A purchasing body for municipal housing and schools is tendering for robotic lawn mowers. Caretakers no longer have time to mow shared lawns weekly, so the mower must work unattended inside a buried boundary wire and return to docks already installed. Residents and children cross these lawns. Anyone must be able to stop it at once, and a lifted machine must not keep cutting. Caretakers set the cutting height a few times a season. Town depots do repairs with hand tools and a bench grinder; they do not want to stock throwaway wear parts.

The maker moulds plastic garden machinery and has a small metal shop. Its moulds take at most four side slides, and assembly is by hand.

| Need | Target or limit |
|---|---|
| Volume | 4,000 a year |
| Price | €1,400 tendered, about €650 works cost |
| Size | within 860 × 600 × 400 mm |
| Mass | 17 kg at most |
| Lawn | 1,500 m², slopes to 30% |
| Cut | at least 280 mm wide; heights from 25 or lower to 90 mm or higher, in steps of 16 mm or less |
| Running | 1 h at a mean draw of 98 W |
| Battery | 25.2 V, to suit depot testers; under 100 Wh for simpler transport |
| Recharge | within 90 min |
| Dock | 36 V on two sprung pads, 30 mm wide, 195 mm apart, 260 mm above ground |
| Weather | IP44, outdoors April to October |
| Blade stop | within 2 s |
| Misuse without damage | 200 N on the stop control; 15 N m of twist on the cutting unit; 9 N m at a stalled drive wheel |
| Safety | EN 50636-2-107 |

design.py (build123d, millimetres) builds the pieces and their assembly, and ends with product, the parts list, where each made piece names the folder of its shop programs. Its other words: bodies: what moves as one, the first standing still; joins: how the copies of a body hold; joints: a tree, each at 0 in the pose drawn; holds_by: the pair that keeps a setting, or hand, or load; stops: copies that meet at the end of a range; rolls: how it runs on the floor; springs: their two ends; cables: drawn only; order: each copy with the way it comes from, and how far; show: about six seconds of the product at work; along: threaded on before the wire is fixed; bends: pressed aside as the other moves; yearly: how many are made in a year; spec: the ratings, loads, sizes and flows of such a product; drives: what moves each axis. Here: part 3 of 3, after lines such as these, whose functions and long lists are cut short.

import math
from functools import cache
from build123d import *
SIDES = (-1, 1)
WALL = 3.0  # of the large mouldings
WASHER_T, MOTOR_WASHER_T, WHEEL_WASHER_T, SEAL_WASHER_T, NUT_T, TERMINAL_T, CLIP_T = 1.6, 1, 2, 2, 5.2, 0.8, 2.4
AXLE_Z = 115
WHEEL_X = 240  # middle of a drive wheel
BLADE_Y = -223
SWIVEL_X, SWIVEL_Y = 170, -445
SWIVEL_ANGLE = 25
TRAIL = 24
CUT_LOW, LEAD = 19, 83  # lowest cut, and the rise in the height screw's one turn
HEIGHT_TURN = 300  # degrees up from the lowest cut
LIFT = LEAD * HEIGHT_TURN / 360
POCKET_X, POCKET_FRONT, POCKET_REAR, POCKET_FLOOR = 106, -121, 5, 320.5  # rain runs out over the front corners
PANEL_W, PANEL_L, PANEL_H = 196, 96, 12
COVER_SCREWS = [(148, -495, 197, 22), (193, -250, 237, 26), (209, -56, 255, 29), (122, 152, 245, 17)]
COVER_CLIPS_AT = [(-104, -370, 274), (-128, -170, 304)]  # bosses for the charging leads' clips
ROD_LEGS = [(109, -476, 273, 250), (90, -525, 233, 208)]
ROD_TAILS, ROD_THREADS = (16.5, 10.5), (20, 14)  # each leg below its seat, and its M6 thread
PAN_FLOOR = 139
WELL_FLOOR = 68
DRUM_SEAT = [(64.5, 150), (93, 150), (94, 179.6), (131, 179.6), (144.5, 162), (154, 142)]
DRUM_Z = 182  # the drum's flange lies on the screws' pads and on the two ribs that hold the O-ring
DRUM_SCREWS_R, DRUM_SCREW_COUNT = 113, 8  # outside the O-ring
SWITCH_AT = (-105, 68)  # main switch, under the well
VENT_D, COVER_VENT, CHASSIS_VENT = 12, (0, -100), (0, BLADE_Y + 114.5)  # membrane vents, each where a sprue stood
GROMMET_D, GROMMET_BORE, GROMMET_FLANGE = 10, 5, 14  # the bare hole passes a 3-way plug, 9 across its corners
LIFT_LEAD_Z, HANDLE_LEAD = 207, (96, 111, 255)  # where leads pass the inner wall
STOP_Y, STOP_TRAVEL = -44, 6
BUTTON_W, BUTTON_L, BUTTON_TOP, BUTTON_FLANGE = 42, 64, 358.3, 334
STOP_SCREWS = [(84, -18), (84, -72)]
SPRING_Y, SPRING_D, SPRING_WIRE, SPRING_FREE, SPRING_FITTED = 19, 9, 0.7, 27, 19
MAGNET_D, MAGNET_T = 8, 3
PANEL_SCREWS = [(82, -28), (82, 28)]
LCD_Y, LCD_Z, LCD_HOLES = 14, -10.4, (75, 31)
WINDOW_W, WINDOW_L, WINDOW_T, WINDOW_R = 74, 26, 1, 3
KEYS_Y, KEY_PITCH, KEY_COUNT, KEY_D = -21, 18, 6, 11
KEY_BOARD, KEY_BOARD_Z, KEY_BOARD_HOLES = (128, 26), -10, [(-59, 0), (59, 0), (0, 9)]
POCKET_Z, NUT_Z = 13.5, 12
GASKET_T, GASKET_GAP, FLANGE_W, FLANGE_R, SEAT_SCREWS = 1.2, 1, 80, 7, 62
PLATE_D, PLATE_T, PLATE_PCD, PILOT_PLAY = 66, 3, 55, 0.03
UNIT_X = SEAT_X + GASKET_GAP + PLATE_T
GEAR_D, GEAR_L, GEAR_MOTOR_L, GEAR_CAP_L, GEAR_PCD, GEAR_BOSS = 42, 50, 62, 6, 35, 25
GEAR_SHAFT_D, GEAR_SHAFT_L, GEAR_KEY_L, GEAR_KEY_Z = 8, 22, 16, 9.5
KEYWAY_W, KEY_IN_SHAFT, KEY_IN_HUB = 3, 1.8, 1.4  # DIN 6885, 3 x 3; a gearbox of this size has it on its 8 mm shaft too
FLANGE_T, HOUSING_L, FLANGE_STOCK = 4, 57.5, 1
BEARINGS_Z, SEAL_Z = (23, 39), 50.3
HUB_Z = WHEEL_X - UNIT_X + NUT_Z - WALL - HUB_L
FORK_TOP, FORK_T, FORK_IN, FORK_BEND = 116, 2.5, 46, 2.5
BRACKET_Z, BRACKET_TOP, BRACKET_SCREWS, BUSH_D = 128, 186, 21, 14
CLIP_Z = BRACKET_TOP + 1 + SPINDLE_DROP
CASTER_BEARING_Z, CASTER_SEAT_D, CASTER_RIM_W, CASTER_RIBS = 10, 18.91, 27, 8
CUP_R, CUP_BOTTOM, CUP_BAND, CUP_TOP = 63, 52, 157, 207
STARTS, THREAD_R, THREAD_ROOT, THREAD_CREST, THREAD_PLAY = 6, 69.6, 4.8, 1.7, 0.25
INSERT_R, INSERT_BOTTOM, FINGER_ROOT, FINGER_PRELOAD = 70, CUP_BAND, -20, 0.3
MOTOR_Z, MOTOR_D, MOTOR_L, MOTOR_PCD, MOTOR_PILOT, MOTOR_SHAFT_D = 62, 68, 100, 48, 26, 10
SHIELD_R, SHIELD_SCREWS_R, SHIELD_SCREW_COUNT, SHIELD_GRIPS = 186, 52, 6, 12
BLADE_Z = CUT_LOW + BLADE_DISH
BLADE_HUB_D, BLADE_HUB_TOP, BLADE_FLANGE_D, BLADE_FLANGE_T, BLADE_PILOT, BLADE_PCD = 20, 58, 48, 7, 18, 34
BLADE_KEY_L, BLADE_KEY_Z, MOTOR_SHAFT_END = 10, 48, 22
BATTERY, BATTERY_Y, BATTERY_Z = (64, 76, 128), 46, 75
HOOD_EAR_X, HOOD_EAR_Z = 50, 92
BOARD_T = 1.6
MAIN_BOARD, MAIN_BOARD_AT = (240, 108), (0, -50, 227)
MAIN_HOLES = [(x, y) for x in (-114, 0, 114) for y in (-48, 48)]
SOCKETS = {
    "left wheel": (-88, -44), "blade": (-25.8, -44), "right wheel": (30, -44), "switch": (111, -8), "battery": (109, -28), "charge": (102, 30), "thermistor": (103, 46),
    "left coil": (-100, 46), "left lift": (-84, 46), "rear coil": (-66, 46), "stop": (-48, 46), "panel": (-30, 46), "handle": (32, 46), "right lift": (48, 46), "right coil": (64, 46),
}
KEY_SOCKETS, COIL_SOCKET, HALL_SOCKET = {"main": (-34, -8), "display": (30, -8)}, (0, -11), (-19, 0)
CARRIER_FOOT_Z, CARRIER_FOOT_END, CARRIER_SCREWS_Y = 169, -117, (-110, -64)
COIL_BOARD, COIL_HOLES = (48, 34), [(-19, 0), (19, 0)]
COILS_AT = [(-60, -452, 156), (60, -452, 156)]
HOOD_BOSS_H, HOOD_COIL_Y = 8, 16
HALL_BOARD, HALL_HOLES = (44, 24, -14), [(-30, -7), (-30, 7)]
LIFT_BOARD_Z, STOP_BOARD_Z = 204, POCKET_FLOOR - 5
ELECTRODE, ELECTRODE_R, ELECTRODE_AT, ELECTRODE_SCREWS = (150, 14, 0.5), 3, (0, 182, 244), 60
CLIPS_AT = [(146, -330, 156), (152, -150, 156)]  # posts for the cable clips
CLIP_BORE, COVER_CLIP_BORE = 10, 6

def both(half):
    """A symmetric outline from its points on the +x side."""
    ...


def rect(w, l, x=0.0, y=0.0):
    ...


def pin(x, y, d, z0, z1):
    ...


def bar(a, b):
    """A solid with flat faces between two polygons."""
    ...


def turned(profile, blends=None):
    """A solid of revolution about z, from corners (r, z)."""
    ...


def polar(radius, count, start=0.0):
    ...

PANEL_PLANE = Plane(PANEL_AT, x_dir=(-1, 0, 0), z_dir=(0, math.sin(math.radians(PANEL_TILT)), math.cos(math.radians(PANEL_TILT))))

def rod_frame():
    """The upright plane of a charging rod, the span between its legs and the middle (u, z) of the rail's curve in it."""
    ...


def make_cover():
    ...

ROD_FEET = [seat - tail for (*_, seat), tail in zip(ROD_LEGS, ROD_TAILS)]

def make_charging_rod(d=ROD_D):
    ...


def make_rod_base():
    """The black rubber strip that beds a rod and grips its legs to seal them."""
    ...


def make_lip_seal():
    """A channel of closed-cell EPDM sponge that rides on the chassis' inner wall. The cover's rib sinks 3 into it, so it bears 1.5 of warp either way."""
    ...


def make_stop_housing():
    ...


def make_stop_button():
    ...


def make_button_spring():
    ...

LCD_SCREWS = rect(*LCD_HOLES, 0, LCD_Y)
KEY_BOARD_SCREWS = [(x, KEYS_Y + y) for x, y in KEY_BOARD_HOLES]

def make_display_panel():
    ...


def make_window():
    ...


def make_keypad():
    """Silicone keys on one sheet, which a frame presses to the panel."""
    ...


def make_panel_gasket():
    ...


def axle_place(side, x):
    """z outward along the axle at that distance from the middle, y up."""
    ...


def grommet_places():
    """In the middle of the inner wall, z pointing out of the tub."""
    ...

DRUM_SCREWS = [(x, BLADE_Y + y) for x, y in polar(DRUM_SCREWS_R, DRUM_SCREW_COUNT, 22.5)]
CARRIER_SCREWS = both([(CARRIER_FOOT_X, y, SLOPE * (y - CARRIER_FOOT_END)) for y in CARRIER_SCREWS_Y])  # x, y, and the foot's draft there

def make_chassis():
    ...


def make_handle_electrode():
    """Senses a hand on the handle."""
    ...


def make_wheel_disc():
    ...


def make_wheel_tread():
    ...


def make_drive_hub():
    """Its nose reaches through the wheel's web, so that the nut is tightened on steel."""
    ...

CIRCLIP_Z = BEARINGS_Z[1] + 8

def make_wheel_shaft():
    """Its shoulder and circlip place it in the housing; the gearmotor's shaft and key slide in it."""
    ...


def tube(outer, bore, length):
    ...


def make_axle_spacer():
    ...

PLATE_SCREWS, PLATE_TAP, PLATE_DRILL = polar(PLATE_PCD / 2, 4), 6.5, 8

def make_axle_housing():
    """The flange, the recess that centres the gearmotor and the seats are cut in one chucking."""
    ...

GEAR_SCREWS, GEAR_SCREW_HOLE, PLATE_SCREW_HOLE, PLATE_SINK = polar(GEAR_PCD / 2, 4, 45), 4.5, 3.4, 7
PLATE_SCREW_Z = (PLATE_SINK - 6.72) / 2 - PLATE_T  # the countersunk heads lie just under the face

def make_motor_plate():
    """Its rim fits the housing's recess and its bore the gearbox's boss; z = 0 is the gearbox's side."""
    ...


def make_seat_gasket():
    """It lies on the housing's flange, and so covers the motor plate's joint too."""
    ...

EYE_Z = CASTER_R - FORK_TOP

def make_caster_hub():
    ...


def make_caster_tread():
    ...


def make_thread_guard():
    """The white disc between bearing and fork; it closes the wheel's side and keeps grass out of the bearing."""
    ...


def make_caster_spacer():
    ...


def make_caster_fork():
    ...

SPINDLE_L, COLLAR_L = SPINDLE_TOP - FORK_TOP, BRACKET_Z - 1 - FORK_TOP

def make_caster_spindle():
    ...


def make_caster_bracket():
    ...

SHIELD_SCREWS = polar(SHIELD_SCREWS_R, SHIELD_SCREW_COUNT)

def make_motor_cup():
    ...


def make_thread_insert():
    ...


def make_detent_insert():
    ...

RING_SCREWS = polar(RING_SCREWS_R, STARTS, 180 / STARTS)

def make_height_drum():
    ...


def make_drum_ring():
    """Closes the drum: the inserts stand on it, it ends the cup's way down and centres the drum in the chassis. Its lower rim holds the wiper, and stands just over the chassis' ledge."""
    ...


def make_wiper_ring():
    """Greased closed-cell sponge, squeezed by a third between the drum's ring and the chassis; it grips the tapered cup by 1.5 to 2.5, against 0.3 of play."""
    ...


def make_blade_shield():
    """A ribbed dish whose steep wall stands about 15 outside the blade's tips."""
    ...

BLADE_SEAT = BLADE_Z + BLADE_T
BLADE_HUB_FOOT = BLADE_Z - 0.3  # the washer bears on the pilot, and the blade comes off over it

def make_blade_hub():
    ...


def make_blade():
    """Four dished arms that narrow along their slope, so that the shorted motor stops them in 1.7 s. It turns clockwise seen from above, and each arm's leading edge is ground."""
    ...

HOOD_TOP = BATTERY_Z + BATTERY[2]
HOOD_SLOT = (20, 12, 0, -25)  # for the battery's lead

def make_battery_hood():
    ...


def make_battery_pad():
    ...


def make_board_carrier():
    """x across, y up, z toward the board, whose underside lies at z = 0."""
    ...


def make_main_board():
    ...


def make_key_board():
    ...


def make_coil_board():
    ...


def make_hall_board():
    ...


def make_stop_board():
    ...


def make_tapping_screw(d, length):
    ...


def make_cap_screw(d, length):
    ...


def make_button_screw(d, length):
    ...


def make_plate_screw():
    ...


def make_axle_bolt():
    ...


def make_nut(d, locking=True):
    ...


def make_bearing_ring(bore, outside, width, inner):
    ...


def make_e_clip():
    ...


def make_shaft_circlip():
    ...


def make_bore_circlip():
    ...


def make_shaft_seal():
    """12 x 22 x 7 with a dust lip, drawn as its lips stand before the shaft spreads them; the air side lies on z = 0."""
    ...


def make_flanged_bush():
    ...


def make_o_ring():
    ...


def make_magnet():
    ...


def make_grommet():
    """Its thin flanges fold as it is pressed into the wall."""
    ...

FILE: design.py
def make_vent():
    """A snap-in membrane vent; the wall's outer face lies on z = 0."""
    r = VENT_D / 2
    with BuildPart() as vent:
        add(turned([(r - 1.2, -4.6), (r - 0.3, -4.6), (r + 0.5, -WALL - 0.3), (r + 0.5, -WALL), (r, -WALL), (r, 0), (r + 3, 0), (r + 3, 2.5), (0, 3.2), (0, 1.2), (r - 1.2, 1.2)]))
    return vent.part


def make_ring_terminal(hole, eye):
    with BuildPart() as terminal:
        with BuildSketch():
            Circle(eye / 2)
            Rectangle(eye, 3.4, align=(Align.MIN, Align.CENTER))
            Circle(hole / 2, mode=Mode.SUBTRACT)
        extrude(amount=0.8)
        with BuildSketch(Plane.YZ.offset(eye - 1)):
            with Locations((0, 2.2)):
                Circle(2.2)
        extrude(amount=10)
    return terminal.part


def clip_eye(bore):
    """x and z of the middle of a P-clip's eye."""
    return -8 - bore / 2, (bore + CLIP_T) / 2


def make_cable_clip(bore):
    """A nylon P-clip: the screw at the origin, the cables along y beside it."""
    r, middle = bore / 2 + CLIP_T / 2, clip_eye(bore)
    with BuildPart() as clip:
        with BuildSketch(Plane.XZ):
            with Locations(middle):
                Circle(r)
            with Locations((middle[0], 0)):
                Rectangle(5 - middle[0], CLIP_T, align=(Align.MIN, Align.MIN))
            with Locations(middle):
                Circle(bore / 2, mode=Mode.SUBTRACT)
        extrude(amount=5, both=True)
        Cylinder(2.2, 10, mode=Mode.SUBTRACT)
    return clip.part


def make_gearmotor_case():
    """The gearbox's face lies on z = 0."""
    r, end, boss = GEAR_D / 2, -GEAR_L - GEAR_MOTOR_L, (GEAR_BOSS - PILOT_PLAY) / 2
    with BuildPart() as case:
        add(turned([(0, end - GEAR_CAP_L), (r - 3, end - GEAR_CAP_L), (r - 3, end), (r - 0.5, end), (r - 0.5, -GEAR_L), (r, -GEAR_L), (r, -0.4), (r - 0.4, 0), (boss, 0), (boss, 2.5), (0, 2.5)], [0, 2, 0, 1] + [0] * 7))
        add([pin(x, y, 4, -8, 0) for x, y in GEAR_SCREWS] + [pin(0, 0, GEAR_SHAFT_D + 0.1, -14, 3)], mode=Mode.SUBTRACT)
    return case.part


def key_place(shaft_d, z):
    """A key on the floor of its seat in a shaft, on the +x side."""
    return Location(Plane((shaft_d / 2 - KEY_IN_SHAFT, 0, z), x_dir=(0, 0, 1), z_dir=(1, 0, 0)))


def make_gearmotor_shaft():
    r = GEAR_SHAFT_D / 2
    with BuildPart() as shaft:
        add(turned([(0, -14), (r - 0.01, -14), (r - 0.01, GEAR_SHAFT_L - 0.4), (r - 0.4, GEAR_SHAFT_L), (0, GEAR_SHAFT_L)]).rotate(Axis.Z, 180))
        add(make_key(GEAR_KEY_L).moved(key_place(GEAR_SHAFT_D, GEAR_KEY_Z + PLATE_T)), mode=Mode.SUBTRACT)
    return shaft.part


def make_blade_motor_case():
    r, top = MOTOR_D / 2, MOTOR_Z + MOTOR_L
    with BuildPart() as case:
        add(turned([(6.55, MOTOR_Z - 2.5), (MOTOR_PILOT / 2, MOTOR_Z - 2.5), (MOTOR_PILOT / 2, MOTOR_Z), (r, MOTOR_Z), (r, MOTOR_Z + 14), (r + 1, MOTOR_Z + 14), (r + 1, MOTOR_Z + 23), (r, MOTOR_Z + 23),
                    (r, top), (0, top), (0, top - 12), (6.55, top - 12)], [0] * 8 + [2, 0, 0, 0]))
        add([pin(x, y, 5, MOTOR_Z, MOTOR_Z + 10) for x, y in polar(MOTOR_PCD / 2, 4, 45)], mode=Mode.SUBTRACT)
    return case.part


MOTOR_THREAD_END = BLADE_SEAT - 0.5


def make_blade_motor_rotor():
    """A solid shaft with a key seat, which ends in an M8 stud."""
    r, top = MOTOR_SHAFT_D / 2 - 0.01, MOTOR_Z + MOTOR_L - 12
    stud = [(0, MOTOR_SHAFT_END), (3.2, MOTOR_SHAFT_END), (4, MOTOR_SHAFT_END + 0.8), (4, MOTOR_THREAD_END)]
    with BuildPart() as rotor:
        add(turned([*stud, (r - 0.4, MOTOR_THREAD_END), (r, MOTOR_THREAD_END + 0.4), (r, BLADE_HUB_TOP), (6.5, BLADE_HUB_TOP), (6.5, top), (0, top)]).rotate(Axis.Z, 180))
        add(make_key(BLADE_KEY_L).moved(key_place(MOTOR_SHAFT_D, BLADE_KEY_Z)), mode=Mode.SUBTRACT)
    return rotor.part


def make_key(length):
    with BuildPart() as key:  # DIN 6885 A 3 x 3
        with BuildSketch():
            SlotOverall(length, KEYWAY_W)
        extrude(amount=KEYWAY_W)
    return key.part


def make_battery():
    with BuildPart() as pack:
        Box(*BATTERY, align=(Align.CENTER, Align.CENTER, Align.MIN))
        fillet(pack.edges(), 3)
    return pack.part


def make_lcd():
    """A 1602 module; the board's front lies on z = 0."""
    with BuildPart() as lcd:
        Box(80, 36, 1.6, align=(Align.CENTER, Align.CENTER, Align.MAX))
        with GridLocations(*LCD_HOLES, 2, 2):
            Hole(1.25)
        Box(71.3, 24.3, 7.6, align=(Align.CENTER, Align.CENTER, Align.MIN))
    return lcd.part


def make_switch_body():
    """A round rocker switch for a 20 mm hole; the panel's front lies on z = 0."""
    with BuildPart() as body:
        add(turned([(0, -14), (9.85, -14), (9.85, 0), (11.5, 0), (11.5, 2), (0, 2)], [0, 0, 0, 0, 1, 0]))
        with BuildSketch(Plane.XZ):  # sprung wings
            for s in SIDES:
                Polygon(*[(s * x, z) for x, z in ((9, -2.2), (10, -2.2), (10.6, -2.9), (9.6, -13), (9, -13))][::s], align=None)
        extrude(amount=2, both=True)
        Sphere(8.4, mode=Mode.SUBTRACT)
        with Locations((0, -3.5, -18), (0, 3.5, -18)):
            Box(4.8, 0.8, 8)
    return body.part


def make_switch_rocker():
    with BuildPart() as rocker:
        Sphere(8.3)
        add(bar(*[[(x, y, z) for y, z in ((-9, -4), (9, -4), (9, 4.8), (0, 1.8), (-9, 1.8))] for x in (-9, 9)]), mode=Mode.INTERSECT)
    return rocker.part


# ---------------------------------------------------------------- Where the pieces stand

FLIP = Rot(180, 0, 0)
UNITS = [axle_place(side, UNIT_X) for side in SIDES]  # right, left
WHEELS = [axle_place(side, WHEEL_X) for side in SIDES]
SWIVELS = [Pos(side * SWIVEL_X, SWIVEL_Y) for side in SIDES]
FORKS = [swivel * Pos(0, 0, FORK_TOP) * Rot(0, 0, SWIVEL_ANGLE) for swivel in SWIVELS]
CASTERS = [fork * Pos(0, TRAIL, EYE_Z) * Rot(0, 90, 0) for fork in FORKS]
CASTER_SIDES = [caster * turn for caster in CASTERS for turn in (Pos(), FLIP)]
DRUM = Pos(0, BLADE_Y)
CUP = DRUM * Pos(0, 0, LIFT) * Rot(0, 0, HEIGHT_TURN)
PANEL = Location(PANEL_PLANE)
BOARD = Location(Plane(MAIN_BOARD_AT, x_dir=(-1, 0, 0), z_dir=(0, 1, 0)))
RODS = [Pos(side * ROD_LEGS[0][0], ROD_LEGS[0][1]) * Rot(0, 0, side * (rod_frame()[0].orientation.Z + 90) - 90) for side in SIDES]
ROD_SEATS = [rod * Pos(u, 0, seat) * FLIP for rod in RODS for u, (*_, seat) in zip((0, rod_frame()[1]), ROD_LEGS)]
ROD_TERMINALS = [rod * Pos(0, 0, ROD_LEGS[0][3] - WASHER_T - NUT_T) * Rot(0, 0, 180 + side * 40) * FLIP for rod, side in zip(RODS, SIDES)]
COILS = [*[Pos(at) for at in COILS_AT], Pos(0, BATTERY_Y + HOOD_COIL_Y, HOOD_TOP + 2.5 + HOOD_BOSS_H) * Rot(0, 0, 180)]
HALLS = [swivel * Pos(0, 0, LIFT_BOARD_Z) * Rot(0, 0, 90 - 90 * side) for swivel, side in zip(SWIVELS, SIDES)]
STOP_BOARD = Pos(0, STOP_Y, STOP_BOARD_Z) * Rot(0, 0, -90) * FLIP
CLIPS = [Pos(x, y, z) * Rot(0, 0, 180 * (x < 0)) for x, y, z in both(CLIPS_AT)]
COVER_CLIPS = [Pos(at) * FLIP for at in COVER_CLIPS_AT]
SWITCH = Pos(*SWITCH_AT, WELL_FLOOR) * FLIP
ELECTRODE_TERMINAL = Pos(ELECTRODE_AT) * Pos(ELECTRODE_SCREWS, 0, ELECTRODE[2]) * Rot(0, 0, -10)

if __name__ == "__main__":
    cover, chassis, lip_seal, charging_rod, rod_base = make_cover(), make_chassis(), make_lip_seal(), make_charging_rod(), make_rod_base()
    stop_housing, stop_button, button_spring = make_stop_housing(), make_stop_button(), make_button_spring()
    display_panel, window, keypad, panel_gasket, lcd = make_display_panel(), make_window(), make_keypad(), make_panel_gasket(), make_lcd()
    wheel_disc, wheel_tread, drive_hub, wheel_shaft, axle_spacer = make_wheel_disc(), make_wheel_tread(), make_drive_hub(), make_wheel_shaft(), make_axle_spacer()
    axle_housing, motor_plate, seat_gasket = make_axle_housing(), make_motor_plate(), make_seat_gasket()
    caster_hub, caster_tread, thread_guard, caster_spacer = make_caster_hub(), make_caster_tread(), make_thread_guard(), make_caster_spacer()
    caster_fork, caster_spindle, caster_bracket = make_caster_fork(), make_caster_spindle(), make_caster_bracket()
    height_drum, drum_ring, thread_insert, detent_insert, wiper_ring = make_height_drum(), make_drum_ring(), make_thread_insert(), make_detent_insert(), make_wiper_ring()
    motor_cup, blade_shield, blade_hub, blade = make_motor_cup(), make_blade_shield(), make_blade_hub(), make_blade()
    battery_hood, battery_pad, board_carrier, handle_electrode = make_battery_hood(), make_battery_pad(), make_board_carrier(), make_handle_electrode()
    main_board, key_board, coil_board, hall_board, stop_board = make_main_board(), make_key_board(), make_coil_board(), make_hall_board(), make_stop_board()
    gearmotor_case, gearmotor_shaft, blade_motor_case, blade_motor_rotor = make_gearmotor_case(), make_gearmotor_shaft(), make_blade_motor_case(), make_blade_motor_rotor()
    battery, switch_body, switch_rocker, magnet, grommet = make_battery(), make_switch_body(), make_switch_rocker(), make_magnet(), make_grommet()
    cable_clip, cover_clip, gear_key, hub_key = make_cable_clip(CLIP_BORE), make_cable_clip(COVER_CLIP_BORE), make_key(GEAR_KEY_L), make_key(BLADE_KEY_L)
    axle_inner, axle_outer, caster_inner, caster_outer = (make_bearing_ring(*size, inner) for size in ((12, 28, 8), (6, 19, 6)) for inner in (True, False))
    shaft_seal, shaft_circlip, bore_circlip, e_clip, bush = make_shaft_seal(), make_shaft_circlip(), make_bore_circlip(), make_e_clip(), make_flanged_bush()
    screw_48x19, screw_48x16, screw_42x16 = make_tapping_screw(4.8, 19), make_tapping_screw(4.8, 16), make_tapping_screw(4.2, 16)
    screw_35x13, screw_29x9, screw_22x6 = make_tapping_screw(3.5, 13), make_tapping_screw(2.9, 9.5), make_tapping_screw(2.2, 6.5)
    screw_m4x10, screw_m5x12, screw_m5x8, screw_m6x12 = make_cap_screw(4, 10), make_cap_screw(5, 12), make_button_screw(5, 8), make_button_screw(6, 12)
    plate_screw, axle_bolt, nut_m6, lock_nut_m6, lock_nut_m8 = make_plate_screw(), make_axle_bolt(), make_nut(6, False), make_nut(6), make_nut(8)
    washer_m6, washer_m8, wheel_washer, o_ring = tube(12, 6.4, WASHER_T), tube(16, 8.4, WASHER_T), tube(24, 8.4, WHEEL_WASHER_T), make_o_ring()
    washer_m5 = tube(10, 5.3, MOTOR_WASHER_T)
    terminal_m6, terminal_m3, vent, seal_washer = make_ring_terminal(6.4, 12), make_ring_terminal(3.2, 5.5), make_vent(), tube(9, 3.5, SEAL_WASHER_T)

    assembly = Compound(children=[
        Pos() * chassis,  # Chassis-1
        Pos() * lip_seal,  # Lip seal-1
        Pos() * cover,  # Cover-1
        *[Pos(x, y, z - WALL) * FLIP * screw_48x19 for x, y, z, _ in both(COVER_SCREWS)],  # Cover screw
        *[rod * charging_rod for rod in RODS],  # Charging rod
        *[rod * rod_base for rod in RODS],  # Rod base
        *[place * terminal_m6 for place in ROD_TERMINALS],  # Rod terminal
        *[seat * washer_m6 for seat in ROD_SEATS],  # Rod washer
        *[seat * Pos(0, 0, WASHER_T) * nut_m6 for seat in ROD_SEATS[::2]],  # Rod nut
        *[seat * Pos(0, 0, WASHER_T + under) * lock_nut_m6 for seat, under in zip(ROD_SEATS, (NUT_T + TERMINAL_T, 0) * 2)],  # Rod lock nut
        *[Pos(x, y, POCKET_FLOOR) * seal_washer for x, y in both(STOP_SCREWS)],  # Sealing washer

        Pos() * stop_housing,  # Stop housing-1
        Pos(0, STOP_Y) * stop_button,  # Stop button-1
        *[Pos(0, STOP_Y + side * SPRING_Y, POCKET_FLOOR) * button_spring for side in SIDES],  # Button spring
        Pos(0, STOP_Y, POCKET_FLOOR + STOP_TRAVEL + 0.2) * magnet,  # Stop magnet-1
        *[Pos(x, y, POCKET_FLOOR - WALL) * FLIP * screw_35x13 for x, y in both(STOP_SCREWS)],  # Stop housing screw
        PANEL * display_panel,  # Display panel-1
        PANEL * Pos(0, LCD_Y, -WINDOW_T) * window,  # Window-1
        PANEL * keypad,  # Keypad-1
        PANEL * Pos(0, 0, -PANEL_H) * panel_gasket,  # Panel gasket-1
        PANEL * Pos(0, LCD_Y, LCD_Z) * lcd,  # Display-1
        *[PANEL * Pos(x, y, LCD_Z - BOARD_T) * FLIP * screw_22x6 for x, y in LCD_SCREWS],  # Display screw
        PANEL * Pos(0, KEYS_Y, KEY_BOARD_Z - BOARD_T) * key_board,  # Key board-1
        *[PANEL * Pos(x, y, KEY_BOARD_Z - BOARD_T) * FLIP * screw_29x9 for x, y in KEY_BOARD_SCREWS],  # Key board screw
        *[PANEL * Pos(x, y, -PANEL_H - WALL) * FLIP * screw_35x13 for x, y in both(PANEL_SCREWS)],  # Panel screw
        # Wheel drives
        *[unit * Pos(0, 0, -PLATE_T - GASKET_T) * seat_gasket for unit in UNITS],  # Seat gasket
        *[unit * Pos(0, 0, -PLATE_T) * motor_plate for unit in UNITS],  # Motor plate
        *[unit * Pos(0, 0, -PLATE_T) * gearmotor_case for unit in UNITS],  # Gearmotor
        *[unit * Pos(0, 0, -PLATE_T) * gearmotor_shaft for unit in UNITS],  # Gearmotor shaft
        *[unit * Pos(x, y) * screw_m4x10 for unit in UNITS for x, y in GEAR_SCREWS],  # Gearmotor screw
        *[unit * key_place(GEAR_SHAFT_D, GEAR_KEY_Z) * gear_key for unit in UNITS],  # Gearmotor key
        *[unit * wheel_shaft for unit in UNITS],  # Wheel shaft
        *[unit * Pos(x, y, PLATE_SCREW_Z) * FLIP * plate_screw for unit in UNITS for x, y in PLATE_SCREWS],  # Plate screw
        *[unit * axle_housing for unit in UNITS],  # Axle housing
        *[unit * Pos(0, 0, z) * axle_outer for unit in UNITS for z in BEARINGS_Z],  # Axle bearing outer ring
        *[unit * Pos(0, 0, z) * axle_inner for unit in UNITS for z in BEARINGS_Z],  # Axle bearing inner ring
        *[unit * Pos(0, 0, BEARINGS_Z[0] + 8) * axle_spacer for unit in UNITS],  # Axle spacer
        *[unit * Pos(0, 0, BEARINGS_Z[0] - 1.2) * bore_circlip for unit in UNITS],  # Bore circlip
        *[unit * Pos(0, 0, CIRCLIP_Z) * shaft_circlip for unit in UNITS],  # Shaft circlip
        *[unit * Pos(0, 0, SEAL_Z + 7) * FLIP * shaft_seal for unit in UNITS],  # Shaft seal
        *[unit * Pos(x, y, FLANGE_T - PLATE_T) * screw_48x16 for unit in UNITS for x, y in rect(SEAT_SCREWS, SEAT_SCREWS)],  # Seat screw
        *[unit * Pos(0, 0, HUB_Z) * drive_hub for unit in UNITS],  # Drive hub
        *[wheel * wheel_disc for wheel in WHEELS],  # Wheel disc
        *[wheel * wheel_tread for wheel in WHEELS],  # Wheel tread
        *[wheel * Pos(0, 0, NUT_Z) * wheel_washer for wheel in WHEELS],  # Wheel washer
        *[wheel * Pos(0, 0, NUT_Z + WHEEL_WASHER_T) * lock_nut_m8 for wheel in WHEELS],  # Wheel nut
        # Casters
        *[swivel * caster_bracket for swivel in SWIVELS],  # Caster bracket
        *[swivel * end * bush for swivel in SWIVELS for end in (Pos(0, 0, BRACKET_Z) * FLIP, Pos(0, 0, BRACKET_TOP))],  # Spindle bush
        *[swivel * Pos(0, side * BRACKET_SCREWS, PAN_FLOOR - WALL) * FLIP * screw_48x16 for swivel in SWIVELS for side in SIDES],  # Bracket screw
        *[fork * caster_spindle for fork in FORKS],  # Caster spindle
        *[swivel * Pos(0, 0, CLIP_Z) * Rot(0, 0, 90) * e_clip for swivel in SWIVELS],  # Spindle clip
        *[fork * Pos(0, 0, SPINDLE_L - MAGNET_T) * magnet for fork in FORKS],  # Lift magnet
        *[fork * caster_fork for fork in FORKS],  # Caster fork
        *[fork * Pos(0, 0, -FORK_T) * FLIP * washer_m6 for fork in FORKS],  # Fork washer
        *[fork * Pos(0, 0, -FORK_T - WASHER_T) * FLIP * screw_m6x12 for fork in FORKS],  # Fork screw
        *[caster * caster_hub for caster in CASTERS],  # Caster hub
        *[caster * caster_tread for caster in CASTERS],  # Caster tread
        *[half * Pos(0, 0, CASTER_BEARING_Z) * caster_outer for half in CASTER_SIDES],  # Caster bearing outer ring
        *[half * Pos(0, 0, CASTER_BEARING_Z) * caster_inner for half in CASTER_SIDES],  # Caster bearing inner ring
        *[caster * Pos(0, 0, -CASTER_BEARING_Z) * caster_spacer for caster in CASTERS],  # Caster spacer
        *[half * thread_guard for half in CASTER_SIDES],  # Thread guard
        *[caster * Pos(0, 0, FORK_IN / 2 + FORK_T) * axle_bolt for caster in CASTERS],  # Caster bolt
        *[caster * FLIP * Pos(0, 0, FORK_IN / 2 + FORK_T) * lock_nut_m6 for caster in CASTERS],  # Caster nut
        # Cutting unit
        DRUM * height_drum,  # Height drum-1
        *[DRUM * Rot(0, 0, 360 * k / STARTS) * thread_insert for k in range(0, STARTS, 2)],  # Thread insert
        *[DRUM * Rot(0, 0, 360 * k / STARTS) * detent_insert for k in range(1, STARTS, 2)],  # Detent insert
        DRUM * drum_ring,  # Drum ring-1
        *[DRUM * Pos(x, y, INSERT_BOTTOM - WALL) * FLIP * screw_35x13 for x, y in RING_SCREWS],  # Ring screw
        DRUM * Pos(0, 0, (DRUM_SEAT[2][1] + DRUM_Z) / 2) * o_ring,  # Flange O-ring-1
        DRUM * Pos(0, 0, DRUM_SEAT[0][1]) * wiper_ring,  # Wiper ring-1
        *[Pos(x, y, DRUM_Z + WALL) * screw_48x16 for x, y in DRUM_SCREWS],  # Drum screw
        CUP * motor_cup,  # Motor cup-1
        CUP * blade_motor_case,  # Blade motor-1
        *[CUP * Pos(x, y, MOTOR_Z - WALL) * FLIP * washer_m5 for x, y in polar(MOTOR_PCD / 2, 4, 45)],  # Motor washer
        *[CUP * Pos(x, y, MOTOR_Z - WALL - MOTOR_WASHER_T) * FLIP * screw_m5x12 for x, y in polar(MOTOR_PCD / 2, 4, 45)],  # Motor screw
        CUP * blade_shield,  # Blade shield-1
        *[CUP * Pos(x, y, CUP_BOTTOM - WALL) * FLIP * screw_48x19 for x, y in SHIELD_SCREWS],  # Shield screw
        CUP * blade_motor_rotor,  # Blade motor shaft-1
        CUP * key_place(MOTOR_SHAFT_D, BLADE_KEY_Z) * hub_key,  # Hub key-1
        CUP * blade_hub,  # Blade hub-1
        CUP * blade,  # Blade-1
        *[CUP * Pos(x, y, BLADE_Z) * FLIP * screw_m5x8 for x, y in polar(BLADE_PCD / 2, 4, 45)],  # Blade screw
        CUP * Pos(0, 0, BLADE_HUB_FOOT) * FLIP * washer_m8,  # Hub washer-1
        CUP * Pos(0, 0, BLADE_HUB_FOOT - WASHER_T) * FLIP * lock_nut_m8,  # Hub nut-1
        # Supply, boards and sensors
        Pos(0, BATTERY_Y, WELL_FLOOR + WALL) * battery_pad,  # Battery pad-1
        Pos(0, BATTERY_Y, BATTERY_Z) * battery,  # Battery-1
        Pos(0, BATTERY_Y) * battery_hood,  # Battery hood-1
        *[Pos(side * HOOD_EAR_X, BATTERY_Y, HOOD_EAR_Z + WALL) * screw_42x16 for side in SIDES],  # Hood screw
        BOARD * board_carrier,  # Board carrier-1
        *[Pos(x, y, CARRIER_FOOT_Z + WALL + draft) * screw_42x16 for x, y, draft in CARRIER_SCREWS],  # Carrier screw
        BOARD * main_board,  # Main board-1
        *[BOARD * Pos(x, y, BOARD_T) * screw_29x9 for x, y in MAIN_HOLES],  # Main board screw
        *[place * coil_board for place in COILS],  # Coil board
        *[place * Pos(x, y, BOARD_T) * screw_29x9 for place in COILS for x, y in COIL_HOLES],  # Coil board screw
        *[place * hall_board for place in HALLS],  # Hall board
        *[place * Pos(x, y, BOARD_T) * screw_29x9 for place in HALLS for x, y in HALL_HOLES],  # Hall board screw
        STOP_BOARD * stop_board,  # Stop board-1
        *[STOP_BOARD * Pos(x, y, BOARD_T) * screw_29x9 for x, y in HALL_HOLES],  # Stop board screw
        Pos(ELECTRODE_AT) * handle_electrode,  # Handle electrode-1
        ELECTRODE_TERMINAL * terminal_m3,  # Electrode terminal-1
        *[Pos(ELECTRODE_AT) * Pos(side * ELECTRODE_SCREWS, 0, ELECTRODE[2] + TERMINAL_T * (side > 0)) * screw_29x9 for side in SIDES],  # Electrode screw
        SWITCH * switch_body,  # Main switch-1
        SWITCH * switch_rocker,  # Main switch rocker-1
        *[Location(place) * grommet for place in grommet_places()],  # Grommet
        *[place * vent for place in (Pos(*CHASSIS_VENT, DRUM_SEAT[2][1] - WALL) * FLIP, Pos(*COVER_VENT, POCKET_FLOOR))],  # Vent
        *[place * cable_clip for place in CLIPS],  # Cable clip
        *[place * cover_clip for place in COVER_CLIPS],  # Cover clip
        *[place * Pos(0, 0, CLIP_T) * screw_42x16 for place in CLIPS + COVER_CLIPS],  # Clip screw
    ])


# ---------------------------------------------------------------- Product


def copies(name, count, of=1):
    """The names of `count` copies in a row; `of` says which of such rows, from 1."""
    return [f"{name}-{count * (of - 1) + k + 1}" for k in range(count)]


def xyz(vector):
    return [round(v, 4) for v in Vector(vector)]


def spot(place, *point):
    return xyz((place * Pos(*point)).position)


def way(place, *direction):
    return xyz((Rot(place.orientation) * Pos(*direction)).position)


def put(names, direction=None, travel=30):
    step = {"put": [names] if isinstance(names, str) else names}
    return {**step, "from": xyz(direction), "travel": travel} if direction else step


def group(name, *steps):
    return {"group": name, "steps": list(steps)}


def made(folder, material, finish, **more):
    return {"folder": folder, "material": material, "finish": finish, **more}


def bought(name, material, finish, grams, **more):
    return {"bought": name, "material": material, "finish": finish, "grams": grams, **more}


def tapped(d, pitch, a, b, male=False):
    return {"male": male, "d": d, "pitch": pitch, "from": list(a), "to": list(b)}


def lead(d, start, points, end, finish="black rubber", bodies=()):
    """A cable from one (point, direction) through points to another; `bodies` carry its first points."""
    line = [Vector(p) for p in (start[0], *points, end[0])]
    ways = [start[1], *[((b - a).normalized() + (c - b).normalized()).normalized() for a, b, c in zip(line, line[1:], line[2:])], end[1]]
    return {"d": d, "finish": finish, "through": [[on, xyz(p), xyz(w)] for on, p, w in zip([*bodies, *["chassis"] * len(line)], line, ways)]}


def plug(name):
    return spot(BOARD, *SOCKETS[name], BOARD_T), (0, -1, 0)


def before(name, off=26, dx=0, dz=0):
    """A point in front of a socket of the main board."""
    x, y, z = plug(name)[0]
    return x + dx, y + off, z + dz


def leaves(place, at, z=BOARD_T):
    return spot(place, *at, z), way(place, 0, 0, 1 if z > 0 else -1)


def along_wall(side, k):
    """The way of the coil's lead (k = 0) or the lift switch's from the nose through the two clips, and up behind the main board."""
    (u, v), dx = clip_eye(CLIP_BORE), (-2.6, 2.1)[k]
    clips = [(side * (x + u + dx), y + dy, z + v) for x, y, z in CLIPS_AT for dy in (-9, 9)]
    return [*clips[:2], (side * (166 + dx), BLADE_Y, 166), *clips[2:], (side * (155 + dx), -112, 170), (side * (156 + dx), -74, 184), (side * (150 + dx), -20 + 4 * k, 228)]


def under_cover(side):
    """The way of one rod's lead through the two clips in the cover, and its loop down to the main board."""
    u, v = clip_eye(COVER_CLIP_BORE)
    clips = [(x + u + 1.5 * side, y + dy, z - v) for x, y, z in COVER_CLIPS_AT for dy in (-9, 9)]
    return [*clips, *[(x + 1.6 * side, y, z) for x, y, z in CHARGE_LOOP]]


UP, DOWN = (0, 0, 1), (0, 0, -1)
HANDS = {1: "right", 2: "left"}
GEARMOTOR = "brushless planetary gear motor 42 mm with Hall sensors and keyed shaft, 24 V 2.2 A, 77:1, 55 rpm, 5 N m"
BLADE_MOTOR = "brushless motor 68 x 100 with Hall sensors, thermistor and shaft seal, 24 V 4.8 A, 2600 rpm, 0.35 N m"
ROCKER = "sealed snap-in rocker switch for a 20 mm hole, on-off, 16 A 30 V DC, IP65"
COVER_COLOUR, CHASSIS_COLOUR, BLACK, WHITE = "#39423f plastic", "#3d3d3f plastic", "#1c1c1e plastic", "#e6e6e4 plastic"

PIECES = {
    "Chassis": made("chassis", "PP-GF30", CHASSIS_COLOUR),
    "Lip seal": made("lip_seal", "foam", "black rubber"),
    "Cover": made("cover", "ASA", COVER_COLOUR),
    "Charging rod": made("charging_rod", "stainless steel 304", "stainless steel",
                         threads=[tapped(6, 1, (u, 0, foot), (u, 0, foot + length), True) for u, foot, length in zip((0, rod_frame()[1]), ROD_FEET, ROD_THREADS)]),
    "Rod base": made("rod_base", "rubber EPDM", "black rubber"),
    "Stop housing": made("stop_housing", "ASA", BLACK),
    "Stop button": made("stop_button", "ASA", "#ee3a22 plastic"),
    "Button spring": made("button_spring", "stainless steel 304", "stainless steel"),
    "Display panel": made("display_panel", "ASA", BLACK),
    "Window": made("window", "PC", "clear"),
    "Keypad": made("keypad", "silicone", "grey rubber"),
    "Panel gasket": made("panel_gasket", "foam", "black rubber"),
    "Key board": made("key_board", "FR4", "green plastic"),
    "Seat gasket": made("seat_gasket", "rubber NBR", "black rubber"),
    "Motor plate": made("motor_plate", "aluminium 6061-T6", "aluminium"),
    "Wheel shaft": made("wheel_shaft", "stainless steel 303", "stainless steel"),
    "Axle housing": made("axle_housing", "aluminium A380", "aluminium"),
    "Axle spacer": made("axle_spacer", "stainless steel 304", "stainless steel"),
    "Drive hub": made("drive_hub", "sintered stainless steel", "stainless steel"),
    "Wheel disc": made("wheel_disc", "PP", WHITE),
    "Wheel tread": made("wheel_tread", "TPE", "black rubber"),
    "Caster bracket": made("caster_bracket", "PA6-GF30", BLACK),
    "Caster spindle": made("caster_spindle", "stainless steel 303", "stainless steel"),
    "Caster fork": made("caster_fork", "structural steel S355", "black paint"),
    "Caster hub": made("caster_hub", "PP", WHITE),
    "Caster tread": made("caster_tread", "TPE", "black rubber"),
    "Caster spacer": made("caster_spacer", "stainless steel 304", "stainless steel"),
    "Thread guard": made("thread_guard", "PP", WHITE),
    "Height drum": made("height_drum", "PP-GF30", BLACK),
    "Drum ring": made("drum_ring", "PP-GF30", BLACK),
    "Thread insert": made("thread_insert", "acetal (POM)", WHITE),
    "Detent insert": made("detent_insert", "acetal (POM)", WHITE, flexible=True),
    "Wiper ring": made("wiper_ring", "foam", "black rubber"),
    "Motor cup": made("motor_cup", "PA6-GF30", BLACK),
    "Blade shield": made("blade_shield", "PP-GF30", BLACK),
    "Blade hub": made("blade_hub", "free-cutting steel 11SMnPb30", "zinc steel"),
    "Blade": made("blade", "steel C45", "blackened steel"),
    "Battery pad": made("battery_pad", "foam", "black rubber"),
    "Battery hood": made("battery_hood", "PP-GF30", BLACK),
    "Board carrier": made("board_carrier", "ABS V0", BLACK),
    "Main board": made("main_board", "FR4", "green plastic"),
    "Coil board": made("coil_board", "FR4", "green plastic"),
    "Hall board": made("hall_board", "FR4", "green plastic"),
    "Stop board": made("stop_board", "FR4", "green plastic"),
    "Handle electrode": made("handle_electrode", "stainless steel 304", "stainless steel"),
    "Gearmotor": bought(GEARMOTOR, "steel", "zinc steel", 675, threads=[tapped(4, 0.7, (x, y, 0), (x, y, -8)) for x, y in GEAR_SCREWS]),
    "Gearmotor shaft": bought(GEARMOTOR, "steel", "stainless steel", 15),
    "Blade motor": bought(BLADE_MOTOR, "steel", "black paint", 1200, threads=[tapped(5, 0.8, (x, y, MOTOR_Z), (x, y, MOTOR_Z + 10)) for x, y in polar(MOTOR_PCD / 2, 4, 45)]),
    "Blade motor shaft": bought(BLADE_MOTOR, "steel", "stainless steel", 100, threads=[tapped(8, 1.25, (0, 0, MOTOR_SHAFT_END), (0, 0, MOTOR_THREAD_END - 1.5), True)]),
    "Battery": bought("lithium-ion battery pack 7S2P, 25.2 V 3.9 Ah, with protection board and thermistor", "plastic", "blue plastic", 900),
    "Display": bought("backlit LCD, 2 lines of 16 characters, on a board of 80 x 36, 5 V 25 mA", "FR4", "#5d7a3a plastic", 33),
    "Main switch": bought(ROCKER, "PA6", "black plastic", 4.1),
    "Main switch rocker": bought(ROCKER, "PA6", "black plastic", 1.6),
    "Shaft seal": bought("rotary shaft seal 12 x 22 x 7, type AS, nbr", "rubber NBR", "black rubber", 4.1),
    "Spindle bush": bought("flanged plain bush 12 x 14 x 12, flange 20, plastic", "acetal (POM)", "grey plastic", 0.94),
    "Shaft circlip": bought("shaft circlip DIN 471 12 x 1, groove 11.5 x 1.1", "spring steel", "blackened steel", 0.5, flexible=True),
    "Bore circlip": bought("bore circlip DIN 472 28 x 1.2, groove 29.4 x 1.3", "spring steel", "blackened steel", 1.8, flexible=True),
    "Hub key": bought("parallel key DIN6885 A 3 x 3 x 10, steel C45", "steel C45", "steel", 0.7),
    "Gearmotor key": bought("parallel key DIN6885 A 3 x 3 x 16, steel C45", "steel C45", "steel", 1.1),
    "Wheel washer": bought("large or penny washer ISO7093 M8, 24 x 2, zinc steel", "steel", "zinc steel", 6.2),
    "Sealing washer": bought("EPDM rubber sealing washer 9 x 3.5 x 2", "rubber EPDM", "black rubber", 0.12),
    **{f"{place} bearing {ring} ring": bought(f"sealed deep groove ball bearing {size}", "steel", "steel", grams)
       for place, size, masses in (("Axle", "6001-2RS, 12 x 28 x 8", (15, 7)), ("Caster", "626-2RS, 6 x 19 x 6", (6, 2.4))) for ring, grams in zip(("outer", "inner"), masses)},
    "Rod terminal": bought("insulated ring cable lug for an M6 stud, 1.5 mm2", "copper", "blue plastic", 1.3),
    "Electrode terminal": bought("insulated ring cable lug for a 3 mm screw, 0.5 mm2", "copper", "red plastic", 0.6),
    "Grommet": bought("rubber grommet for a 10 mm hole, 10 x 5, 3 mm panel", "rubber", "black rubber", 0.55),
    "Vent": bought("snap-in pressure vent with PTFE membrane for a 12 mm hole, IP67", "TPE", "black rubber", 0.9),
    "Cable clip": bought("nylon cable clip, P-shaped, for a 10 mm bundle and a 4.2 mm screw", "PA6", "black plastic", 0.9),
    "Cover clip": bought("nylon cable clip, P-shaped, for a 6 mm bundle and a 4.2 mm screw", "PA6", "black plastic", 0.6),
    # The screws of motors, plates, blade and forks go in with thread-locking adhesive, which no join lists
    **{name: {"bought": standard, **({"finish": "zinc steel"} if "7380" in standard else {})} for standard, names in {
        "TAPPING 4.8x19": ["Cover screw", "Shield screw"],
        "TAPPING 4.8x16": ["Bracket screw", "Drum screw", "Seat screw"],
        "TAPPING 4.2x16": ["Hood screw", "Carrier screw", "Clip screw"],
        "TAPPING 3.5x13": ["Stop housing screw", "Panel screw", "Ring screw"],
        "TAPPING 2.9x9.5": ["Key board screw", "Main board screw", "Coil board screw", "Hall board screw", "Stop board screw", "Electrode screw"],
        "TAPPING 2.2x6.5": ["Display screw"],
        "ISO4762 M4x10": ["Gearmotor screw"], "ISO4762 M5x12": ["Motor screw"], "ISO10642 M3x8": ["Plate screw"],
        "ISO7380 M5x8": ["Blade screw"], "ISO7380 M6x12": ["Fork screw"], "ISO4017 M6x60": ["Caster bolt"],
        "ISO4032 M6": ["Rod nut"], "ISO7040 M6": ["Caster nut", "Rod lock nut"], "ISO7040 M8": ["Wheel nut", "Hub nut"],
        "ISO7089 M5": ["Motor washer"], "ISO7089 M6": ["Fork washer", "Rod washer"], "ISO7089 M8": ["Hub washer"],
        "DIN6799 9": ["Spindle clip"], "MAGNET 8x3": ["Stop magnet", "Lift magnet"], "ORING 200x3": ["Flange O-ring"],
    }.items() for name in names},
}


def one_each(k, *names):
    return [f"{name}-{k}" for name in names]


def bearing(name, k):
    return one_each(k, f"{name} bearing outer ring", f"{name} bearing inner ring")


def drive_steps(k):
    out, back = (SIDES[k - 1], 0, 0), (-SIDES[k - 1], 0, 0)
    return [
        group(f"motor {k}", put(one_each(k, "Gearmotor", "Gearmotor shaft")), put(f"Motor plate-{k}", out), put(copies("Gearmotor screw", 4, k), out),
              put(f"Gearmotor key-{k}", way(UNITS[k - 1], 1, 0, 0), 6)),
        group(f"drive {k}", put(f"Axle housing-{k}"), put(bearing("Axle", 2 * k), back, 54), put(f"Axle spacer-{k}", back, 46), put(bearing("Axle", 2 * k - 1), back, 38),
              put(f"Bore circlip-{k}", back, 30), put(f"Wheel shaft-{k}", back, 102), put(f"Shaft circlip-{k}", out, 52), put(f"Shaft seal-{k}", out, 50),
              put(f"@motor {k}", back, 26), put(copies("Plate screw", 4, k), back, 20)),
        put(f"Seat gasket-{k}", out, 110), put(f"@drive {k}", out, 225), put(copies("Seat screw", 4, k), out, 115),
    ]


def wheel_steps(k):
    out = (SIDES[k - 1], 0, 0)
    return [
        put(f"Drive hub-{k}", out, 45),
        group(f"wheel {k}", put(f"Wheel disc-{k}"), {"put": [f"Wheel tread-{k}"], "in_place": "poured"}),  # the tread is injected over the disc
        put(f"@wheel {k}", out, 65), put(f"Wheel washer-{k}", out, 20), put(f"Wheel nut-{k}", out, 20),
    ]


def caster_steps(k):
    a, b = way(CASTERS[k - 1], 0, 0, 1), way(CASTERS[k - 1], 0, 0, -1)
    return [
        group(f"caster wheel {k}", put(f"Caster hub-{k}"), {"put": [f"Caster tread-{k}"], "in_place": "poured"},  # injected over the hub
              put(bearing("Caster", 2 * k - 1), a, 15), put(f"Caster spacer-{k}", b), put(bearing("Caster", 2 * k), b, 15),
              put(f"Thread guard-{2 * k - 1}", a, 10), put(f"Thread guard-{2 * k}", b, 10)),
        group(f"caster {k}", put(f"Caster spindle-{k}"), put(f"Lift magnet-{k}", UP, 10), put(f"Caster fork-{k}", DOWN, 10), put(f"Fork washer-{k}", DOWN, 80),
              put(f"Fork screw-{k}", DOWN, 90), put(f"@caster wheel {k}", DOWN, 70), put(f"Caster bolt-{k}", a, 65), put(f"Caster nut-{k}", b, 15)),
        group(f"bracket {k}", put(f"Caster bracket-{k}"), put(f"Spindle bush-{2 * k - 1}", DOWN, 15), put(f"Spindle bush-{2 * k}", UP, 15)),
        put(f"@bracket {k}", DOWN, 150), put(copies("Bracket screw", 2, k), DOWN, 115), put(f"@caster {k}", DOWN, 160),
        {"put": [f"Spindle clip-{k}"], "path": [[0, -14, 0], [0, 0, 100]]},
    ]


PANEL_UP, PANEL_DOWN = way(PANEL, 0, 0, 1), way(PANEL, 0, 0, -1)
ORDER = [
    put("Chassis-1"),
    {"put": ["Main switch-1", "Main switch rocker-1"], "from": DOWN, "travel": 50},
    put("Vent-1", DOWN, 140),
    group("cup", put("Motor cup-1"), put(["Blade motor-1", "Blade motor shaft-1"], UP, 190), put(copies("Motor washer", 4), DOWN, 45), put(copies("Motor screw", 4), DOWN, 55)),
    # The drum stands mouth up until its ring has closed it
    group("cutting unit", put("Height drum-1"), put(copies("Thread insert", 3), DOWN, 136), put(copies("Detent insert", 3), DOWN, 136),
          {**put("@cup", DOWN, 125), "lead": LEAD, "at": [0, BLADE_Y, DRUM_Z]}, put("Drum ring-1", DOWN, 75), put(copies("Ring screw", STARTS), DOWN), put("Wiper ring-1", DOWN, 70)),
    put("Flange O-ring-1", UP, 105), put("@cutting unit", UP, 195), put(copies("Drum screw", DRUM_SCREW_COUNT), UP, 130),
    put("Blade shield-1", DOWN, 100), put(copies("Shield screw", SHIELD_SCREW_COUNT), DOWN, 100),
    *drive_steps(1), *drive_steps(2), *caster_steps(1), *caster_steps(2),
    put(copies("Hall board", 2), UP, 90), put(copies("Hall board screw", 4), UP, 90),
    put(copies("Coil board", 2), UP, 130), put(copies("Coil board screw", 4), UP, 130),
    put("Handle electrode-1", UP, 50), put("Electrode terminal-1", UP, 50), put(copies("Electrode screw", 2), UP, 50),
    # Each grommet comes on its finished lead: the plug goes through the bare hole, and the grommet is pressed in after it. The clips are closed round the leads
    *[put(f"Grommet-{k + 1}", place.z_dir, 8) for k, place in enumerate(grommet_places())],
    put(copies("Cable clip", 4), UP, 130), put(copies("Clip screw", 4), UP, 150),
    group("controller", put("Board carrier-1"), put("Main board-1", (0, 1, 0)), put(copies("Main board screw", 6), (0, 1, 0))),
    put("@controller", UP, 130), put(copies("Carrier screw", 4), UP, 140),
    put("Battery pad-1", UP, 230), put("Battery-1", UP, 220), put("Battery hood-1", UP, 205), put(copies("Hood screw", 2), UP, 215),
    put("Coil board-3", UP, 80), put(copies("Coil board screw", 2, 3), UP, 90),
    put("Lip seal-1", UP, 100),
    group("panel", put("Display panel-1"), put("Window-1", PANEL_UP), put("Keypad-1", PANEL_DOWN), put("Key board-1", PANEL_DOWN), put(copies("Key board screw", 3), PANEL_DOWN),
          put("Display-1", PANEL_DOWN), put(copies("Display screw", 4), PANEL_DOWN)),
    group("stop", put("Stop button-1"), put("Stop magnet-1", DOWN), put("Stop housing-1", UP, 50)),
    group("top", put("Cover-1"), put("Vent-2", UP, 40), put(copies("Rod base", 2), UP), put(copies("Charging rod", 2), UP, 70), put(copies("Rod washer", 4), DOWN, 90),
          put(copies("Rod nut", 2), DOWN, 90), put(copies("Rod terminal", 2), DOWN, 90), put(copies("Rod lock nut", 4), DOWN, 90),
          put(copies("Sealing washer", 4), UP, 40), put(copies("Button spring", 2), UP, 40), put("@stop", UP, 40), put(copies("Stop housing screw", 4), DOWN, 160),
          put("Stop board-1", DOWN, 140), put(copies("Stop board screw", 2), DOWN, 150), put(copies("Cover clip", 2), DOWN, 130), put(copies("Clip screw", 2, 3), DOWN, 150),
          put("Panel gasket-1", PANEL_UP), put("@panel", PANEL_UP, 40), put(copies("Panel screw", 4), PANEL_DOWN, 40)),
    put("@top", UP, 130), put(copies("Cover screw", 2 * len(COVER_SCREWS)), DOWN, 60),
    *wheel_steps(1), *wheel_steps(2),
    put("Hub key-1", way(CUP, 1, 0, 0), 4), put("Blade hub-1", DOWN, 100), put("Hub washer-1", DOWN, 70), put("Hub nut-1", DOWN, 70),
    put("Blade-1", DOWN, 70), put(copies("Blade screw", 4), DOWN, 70),
]

# Electrics
# 25.2 V, 9.4 A rated and 18 A peak: battery > XT60 plug > 20 A fuse > 30 A relay > the three motor bridges.
# 25.2 V, 0.3 A: battery > 2 A fuse > main switch > the relay's coil, the step-down converter and the 12 V regulator. Switched off, the bridges are dead, on the dock too.
# 12 V, 0.1 A: regulator > the three brushless controllers and their MOSFET gates.
# 36 V, 3 A: dock > the two charging rods > blocking diode > charger, which by itself keeps to 3.5 A and 29.4 V > the battery's side of the relay. Off the dock the rods are dead.
# 5 V, 1 A: step-down converter, from battery or dock, so that a flat mower wakes on its dock > Hall sensors, boundary coils' amplifiers, display, stop circuit.
# 3.3 V, 0.1 A: regulator > processor, accelerometer, touch sensor. The processor switches all of these off when the mower is stuck or nearly flat.
# Wheel motors (2.2 A, 4.5 A peak): a three-phase bridge each, by a 6 mm cable with three phases and five Hall leads, which leaves the motor's end.
# Blade motor (4.8 A, 9 A peak): a three-phase bridge, by a 7 mm cable that also has a thermistor's lead, coiled in the cup for the height screw's turn.
# Stop: two sensors, each on a core of its own, must both read a button at rest. A press, a broken core, a lost magnet or two lifted casters clear a latch, without the processor:
# the relay opens, the bridges switch off and then short the motors, until the mower is started again at the panel.
# Each lift switch, three boundary coils and the handle's electrode go to the processor by a lead each; keys and display by the panel lead.
# The three leads to the cover (stop, panel, rods) hang in loops, so that it lifts 200 mm before they are unplugged. Boards are lacquered.
# Each lead is drawn to its socket's foot, without the latching plug that it ends in
MOTOR_END = UNIT_X - PLATE_T - GEAR_L - GEAR_MOTOR_L - GEAR_CAP_L
MOTOR_TOP = MOTOR_Z + MOTOR_L
SENSOR_LEAD = 4  # in a sheath; a lead that passes the inner wall fills its grommet
ROD_RUNS = {-1: [(-62, -440, 252), (-104, -408, 264)], 1: [(40, -446, 252), (-20, -436, 256), (-66, -424, 260), (-102, -403, 265)]}
CHARGE_LOOP = [(-152, -90, 298), (-170, -30, 270), (-172, 20, 214), (-158, 66, 188), (-146, 76, 232), (-140, 40, 268), (-116, 4, 268)]
CABLES = [
    lead(7, ((-4, BATTERY_Y + HOOD_SLOT[3], HOOD_TOP), UP), [(-28, 21, HOOD_TOP + 28), (-84, 10, HOOD_TOP + 14), before("battery", 26)], plug("battery"), "red plastic"),
    lead(3, ((4, BATTERY_Y + HOOD_SLOT[3], HOOD_TOP), UP), [(-8, 30, HOOD_TOP + 44), (-74, 22, 280), before("thermistor", 24, 0, 4)], plug("thermistor"), "grey plastic"),
    lead(4, (spot(SWITCH, 0, 0, -22), UP), [(-108, 56, 150), (-116, 14, 206), before("switch")], plug("switch"), "red plastic"),
    *[lead(6, ((s * MOTOR_END, -9, AXLE_Z), (-s, 0, 0)), [(s * (MOTOR_END - 22), -9, AXLE_Z + 22), *route, before(f"{HANDS[k]} wheel", 22, 0, -2)], plug(f"{HANDS[k]} wheel"))
      for k, s, route in zip(HANDS, SIDES, ([(-28, -7, 160)], [(46, -7, 160), (72, -9, 172)]))],
    lead(7, (spot(CUP, 0, 0, MOTOR_TOP), UP),
         [spot(CUP, 24, 0, MOTOR_TOP + 24), *[spot(DRUM, *polar(42, 1, HEIGHT_TURN + a)[0], MOTOR_TOP + LIFT + 26 + a / 12) for a in range(60, 421, 90)],
          (42, -205, 300), (40, -150, 301), (38, -60, 297), (32, -8, 262), (26, -4, 208), before("blade", 22)], plug("blade"), bodies=["cutter"] * 2),
    *[lead(3, (spot(place, 21, 0, 2.2), way(place, 1, 0, 0)), [spot(place, 36, 0, 0), *ROD_RUNS[s], *under_cover(s), before("charge", 22, 2 * s)], plug("charge"), "red plastic" if s > 0 else "black plastic")
      for place, s in zip(ROD_TERMINALS, SIDES)],
    *[lead(SENSOR_LEAD, leaves(COILS[k - 1], COIL_SOCKET), [(s * 66, -456, 180), (s * 100, -410, 172), (s * 124, -368, 162), *along_wall(s, 0), (s * 124, -18, 266), before(f"{HANDS[k]} coil", 18)],
           plug(f"{HANDS[k]} coil"), "grey plastic") for k, s in zip(HANDS, SIDES)],
    *[lead(GROMMET_BORE, leaves(HALLS[k - 1], HALL_SOCKET), [(s * 144, -446, 219), *[place.origin + place.z_dir * u for u in (5, -5)], (s * 112, -424, 196), (s * 128, -370, 167), *along_wall(s, 1),
           (s * 116, -12, 266), before(f"{HANDS[k]} lift", 20)], plug(f"{HANDS[k]} lift"), "grey plastic") for k, s, place in zip(HANDS, SIDES, grommet_places())],
    lead(SENSOR_LEAD, leaves(COILS[2], COIL_SOCKET), [(8, 66, 240), (54, 10, 268), before("rear coil", 20)], plug("rear coil"), "grey plastic"),
    lead(SENSOR_LEAD, leaves(STOP_BOARD, HALL_SOCKET), [(-8, -14, 292), (-50, 34, 286), (-92, 70, 252), (-118, 78, 208), (-124, 44, 200), (-96, 36, 236), (-30, 40, 270), (34, 14, 284), before("stop", 22, 0, 1)], plug("stop"), "grey plastic"),
    lead(GROMMET_BORE, (spot(ELECTRODE_TERMINAL, 14.5, 0, 2.2), way(ELECTRODE_TERMINAL, 1, 0, 0)),
         [(94, 165, 249), (96, 138, 253), *[Vector(HANDLE_LEAD) + Vector(0, u, 0) for u in (5, -5)], (78, 84, 254), (20, 50, 256), (-28, 0, 270), before("handle", 20)], plug("handle"), "grey plastic"),
    lead(5, leaves(PANEL * Pos(0, KEYS_Y, KEY_BOARD_Z - BOARD_T), KEY_SOCKETS["main"], 0), [(44, 66, 270), (76, 76, 226), (108, 70, 186), (134, 38, 200), (112, 26, 234), (62, 34, 244), (30, 8, 264), before("panel", 22)], plug("panel"), "grey plastic"),
    lead(2, leaves(PANEL * Pos(0, KEYS_Y, KEY_BOARD_Z - BOARD_T), KEY_SOCKETS["display"], 0), [spot(PANEL, 26, -16, -30), spot(PANEL, 16, 16, -30)], (spot(PANEL, 12, LCD_Y + 15.5, LCD_Z - BOARD_T), PANEL_UP), "grey plastic"),
]

product = {
    "name": "Robotic lawn mower",
    "yearly": 4000,
    "pieces": PIECES,
    "bodies": {
        "chassis": ["Chassis-1"],
        **{f"{hand} wheel": [*one_each(k, "Gearmotor shaft", "Gearmotor key", "Wheel shaft", "Axle spacer", "Shaft circlip", "Drive hub", "Wheel disc", "Wheel tread", "Wheel washer", "Wheel nut"),
                             *copies("Axle bearing inner ring", 2, k)] for k, hand in HANDS.items()},
        **{f"{hand} fork": [*one_each(k, "Caster spindle", "Spindle clip", "Lift magnet", "Caster fork", "Fork washer", "Fork screw", "Caster spacer", "Caster bolt", "Caster nut"),
                            *copies("Caster bearing inner ring", 2, k), *copies("Thread guard", 2, k)] for k, hand in HANDS.items()},
        **{f"{hand} caster": [*one_each(k, "Caster hub", "Caster tread"), *copies("Caster bearing outer ring", 2, k)] for k, hand in HANDS.items()},
        "cutter": ["Motor cup-1", "Blade motor-1", "Blade shield-1", *copies("Motor washer", 4), *copies("Motor screw", 4), *copies("Shield screw", SHIELD_SCREW_COUNT)],
        "blade": [*one_each(1, "Blade motor shaft", "Hub key", "Blade hub", "Blade", "Hub washer", "Hub nut"), *copies("Blade screw", 4)],
        "stop button": ["Stop button-1", "Stop magnet-1"],
        "rocker": ["Main switch rocker-1"],
    },

    "joins": [
        ["Window-1", "Display panel-1", "glue"], ["Stop magnet-1", "Stop button-1", "glue"], ["Main switch-1", "Chassis-1", "snap"],
        ["Vent-1", "Chassis-1", "snap"], ["Vent-2", "Cover-1", "snap"],
        *[[f"Grommet-{k}", "Chassis-1", "snap"] for k in (1, 2, 3)],
        *[join for k in HANDS for join in (
            [f"Wheel tread-{k}", f"Wheel disc-{k}", "overmould"], [f"Shaft seal-{k}", f"Axle housing-{k}", "press"],
            [f"Lift magnet-{k}", f"Caster spindle-{k}", "glue"], [f"Caster tread-{k}", f"Caster hub-{k}", "overmould"],
            *[[ring, f"Caster hub-{k}", "press"] for ring in copies("Caster bearing outer ring", 2, k)],
            *[[bush, f"Caster bracket-{k}", "press"] for bush in copies("Spindle bush", 2, k)],
        )],
    ],
    "joints": [
        *[joint for k, hand in HANDS.items() for joint in (
            {"name": f"{hand} wheel", "type": "hinge", "on": "chassis", "moves": f"{hand} wheel", "at": spot(WHEELS[k - 1], 0, 0, 0), "axis": [1, 0, 0]},
            # When the mower is lifted the spindle also drops by SPINDLE_DROP onto its clip, and so opens the lift switch
            {"name": f"{hand} swivel", "type": "hinge", "on": "chassis", "moves": f"{hand} fork", "at": spot(SWIVELS[k - 1], 0, 0, BRACKET_Z), "axis": UP, "holds_by": "load"},
            {"name": f"{hand} caster", "type": "hinge", "on": f"{hand} fork", "moves": f"{hand} caster", "at": spot(CASTERS[k - 1], 0, 0, 0), "axis": way(CASTERS[k - 1], 0, 0, 1)},
        )],
        {"name": "height", "type": "screw", "on": "chassis", "moves": "cutter", "at": [0, BLADE_Y, DRUM_Z], "axis": UP, "pitch": LEAD,
         "range": [-HEIGHT_TURN, 360 - HEIGHT_TURN], "holds_by": ["Detent insert-1", "Motor cup-1"]},
        {"name": "blade", "type": "hinge", "on": "cutter", "moves": "blade", "at": spot(CUP, 0, 0, MOTOR_Z), "axis": UP},
        {"name": "stop", "type": "slide", "on": "chassis", "moves": "stop button", "at": [0, STOP_Y, BUTTON_FLANGE], "axis": DOWN, "range": [0, STOP_TRAVEL]},
        {"name": "main switch", "type": "hinge", "on": "chassis", "moves": "rocker", "at": spot(SWITCH, 0, 0, 0), "axis": [-1, 0, 0], "range": [0, 20], "holds_by": ["Main switch-1", "Main switch rocker-1"]},
    ],
    "stops": [
        {"joint": "height", "at": -HEIGHT_TURN, "between": ["Motor cup-1", "Drum ring-1"]},
        {"joint": "height", "at": 360 - HEIGHT_TURN, "between": ["Motor cup-1", "Height drum-1"]},
        {"joint": "stop", "at": 0, "between": ["Stop button-1", "Stop housing-1"]},
        {"joint": "stop", "at": STOP_TRAVEL, "between": ["Stop button-1", "Cover-1"]},
    ],
    "bends": [[soft, "Motor cup-1"] for soft in (*copies("Detent insert", 3), "Wiper ring-1")],
    "springs": [{"copy": f"Button spring-{k}", "from": ["chassis", [0, STOP_Y + s * SPRING_Y, POCKET_FLOOR]], "to": ["stop button", [0, STOP_Y + s * SPRING_Y, POCKET_FLOOR + SPRING_FITTED]]} for k, s in zip(HANDS, SIDES)],
    "drives": [
        *[{"joint": f"{hand} wheel", "by": one_each(k, "Gearmotor", "Gearmotor shaft"), "rated": 5, "peak": 9, "speed": 330, "brake": False} for k, hand in HANDS.items()],
        {"joint": "blade", "by": ["Blade motor-1", "Blade motor shaft-1"], "rated": 0.35, "peak": 0.65, "speed": 15600, "brake": False},
    ],
    "rolls": {"along": [0, -1, 0], "wheels": [[f"{hand} {wheel}", f"{wheel.title()} tread-{k}"] for wheel in ("wheel", "caster") for k, hand in HANDS.items()]},
    "cables": CABLES,
    "order": ORDER,
    "show": [
        {"move": {"height": -180, "left swivel": -SWIVEL_ANGLE, "right swivel": -SWIVEL_ANGLE}, "seconds": 1.5},
        {"move": {"roll": 720, "blade": -2880}, "seconds": 3.5, "steady": True},
        {"move": {"stop": STOP_TRAVEL}, "seconds": 0.4},
        {"move": {"stop": 0, "height": 0, "left swivel": 0, "right swivel": 0}, "seconds": 1.2},
    ],
    "spec": {
        "size": [775, 535, 360], "grams": 15000, "volts": 25.2, "watts": 98, "run_hours": 1,
        # Splash-proof; a palm on the stop button, two hands on the shield, a stalled wheel
        "ip": 44,
        "loads": [{"joint": "stop", "newtons": 200}, {"joint": "height", "newton_metres": 15}, {"joint": "left wheel", "newton_metres": 9}],
    },
}
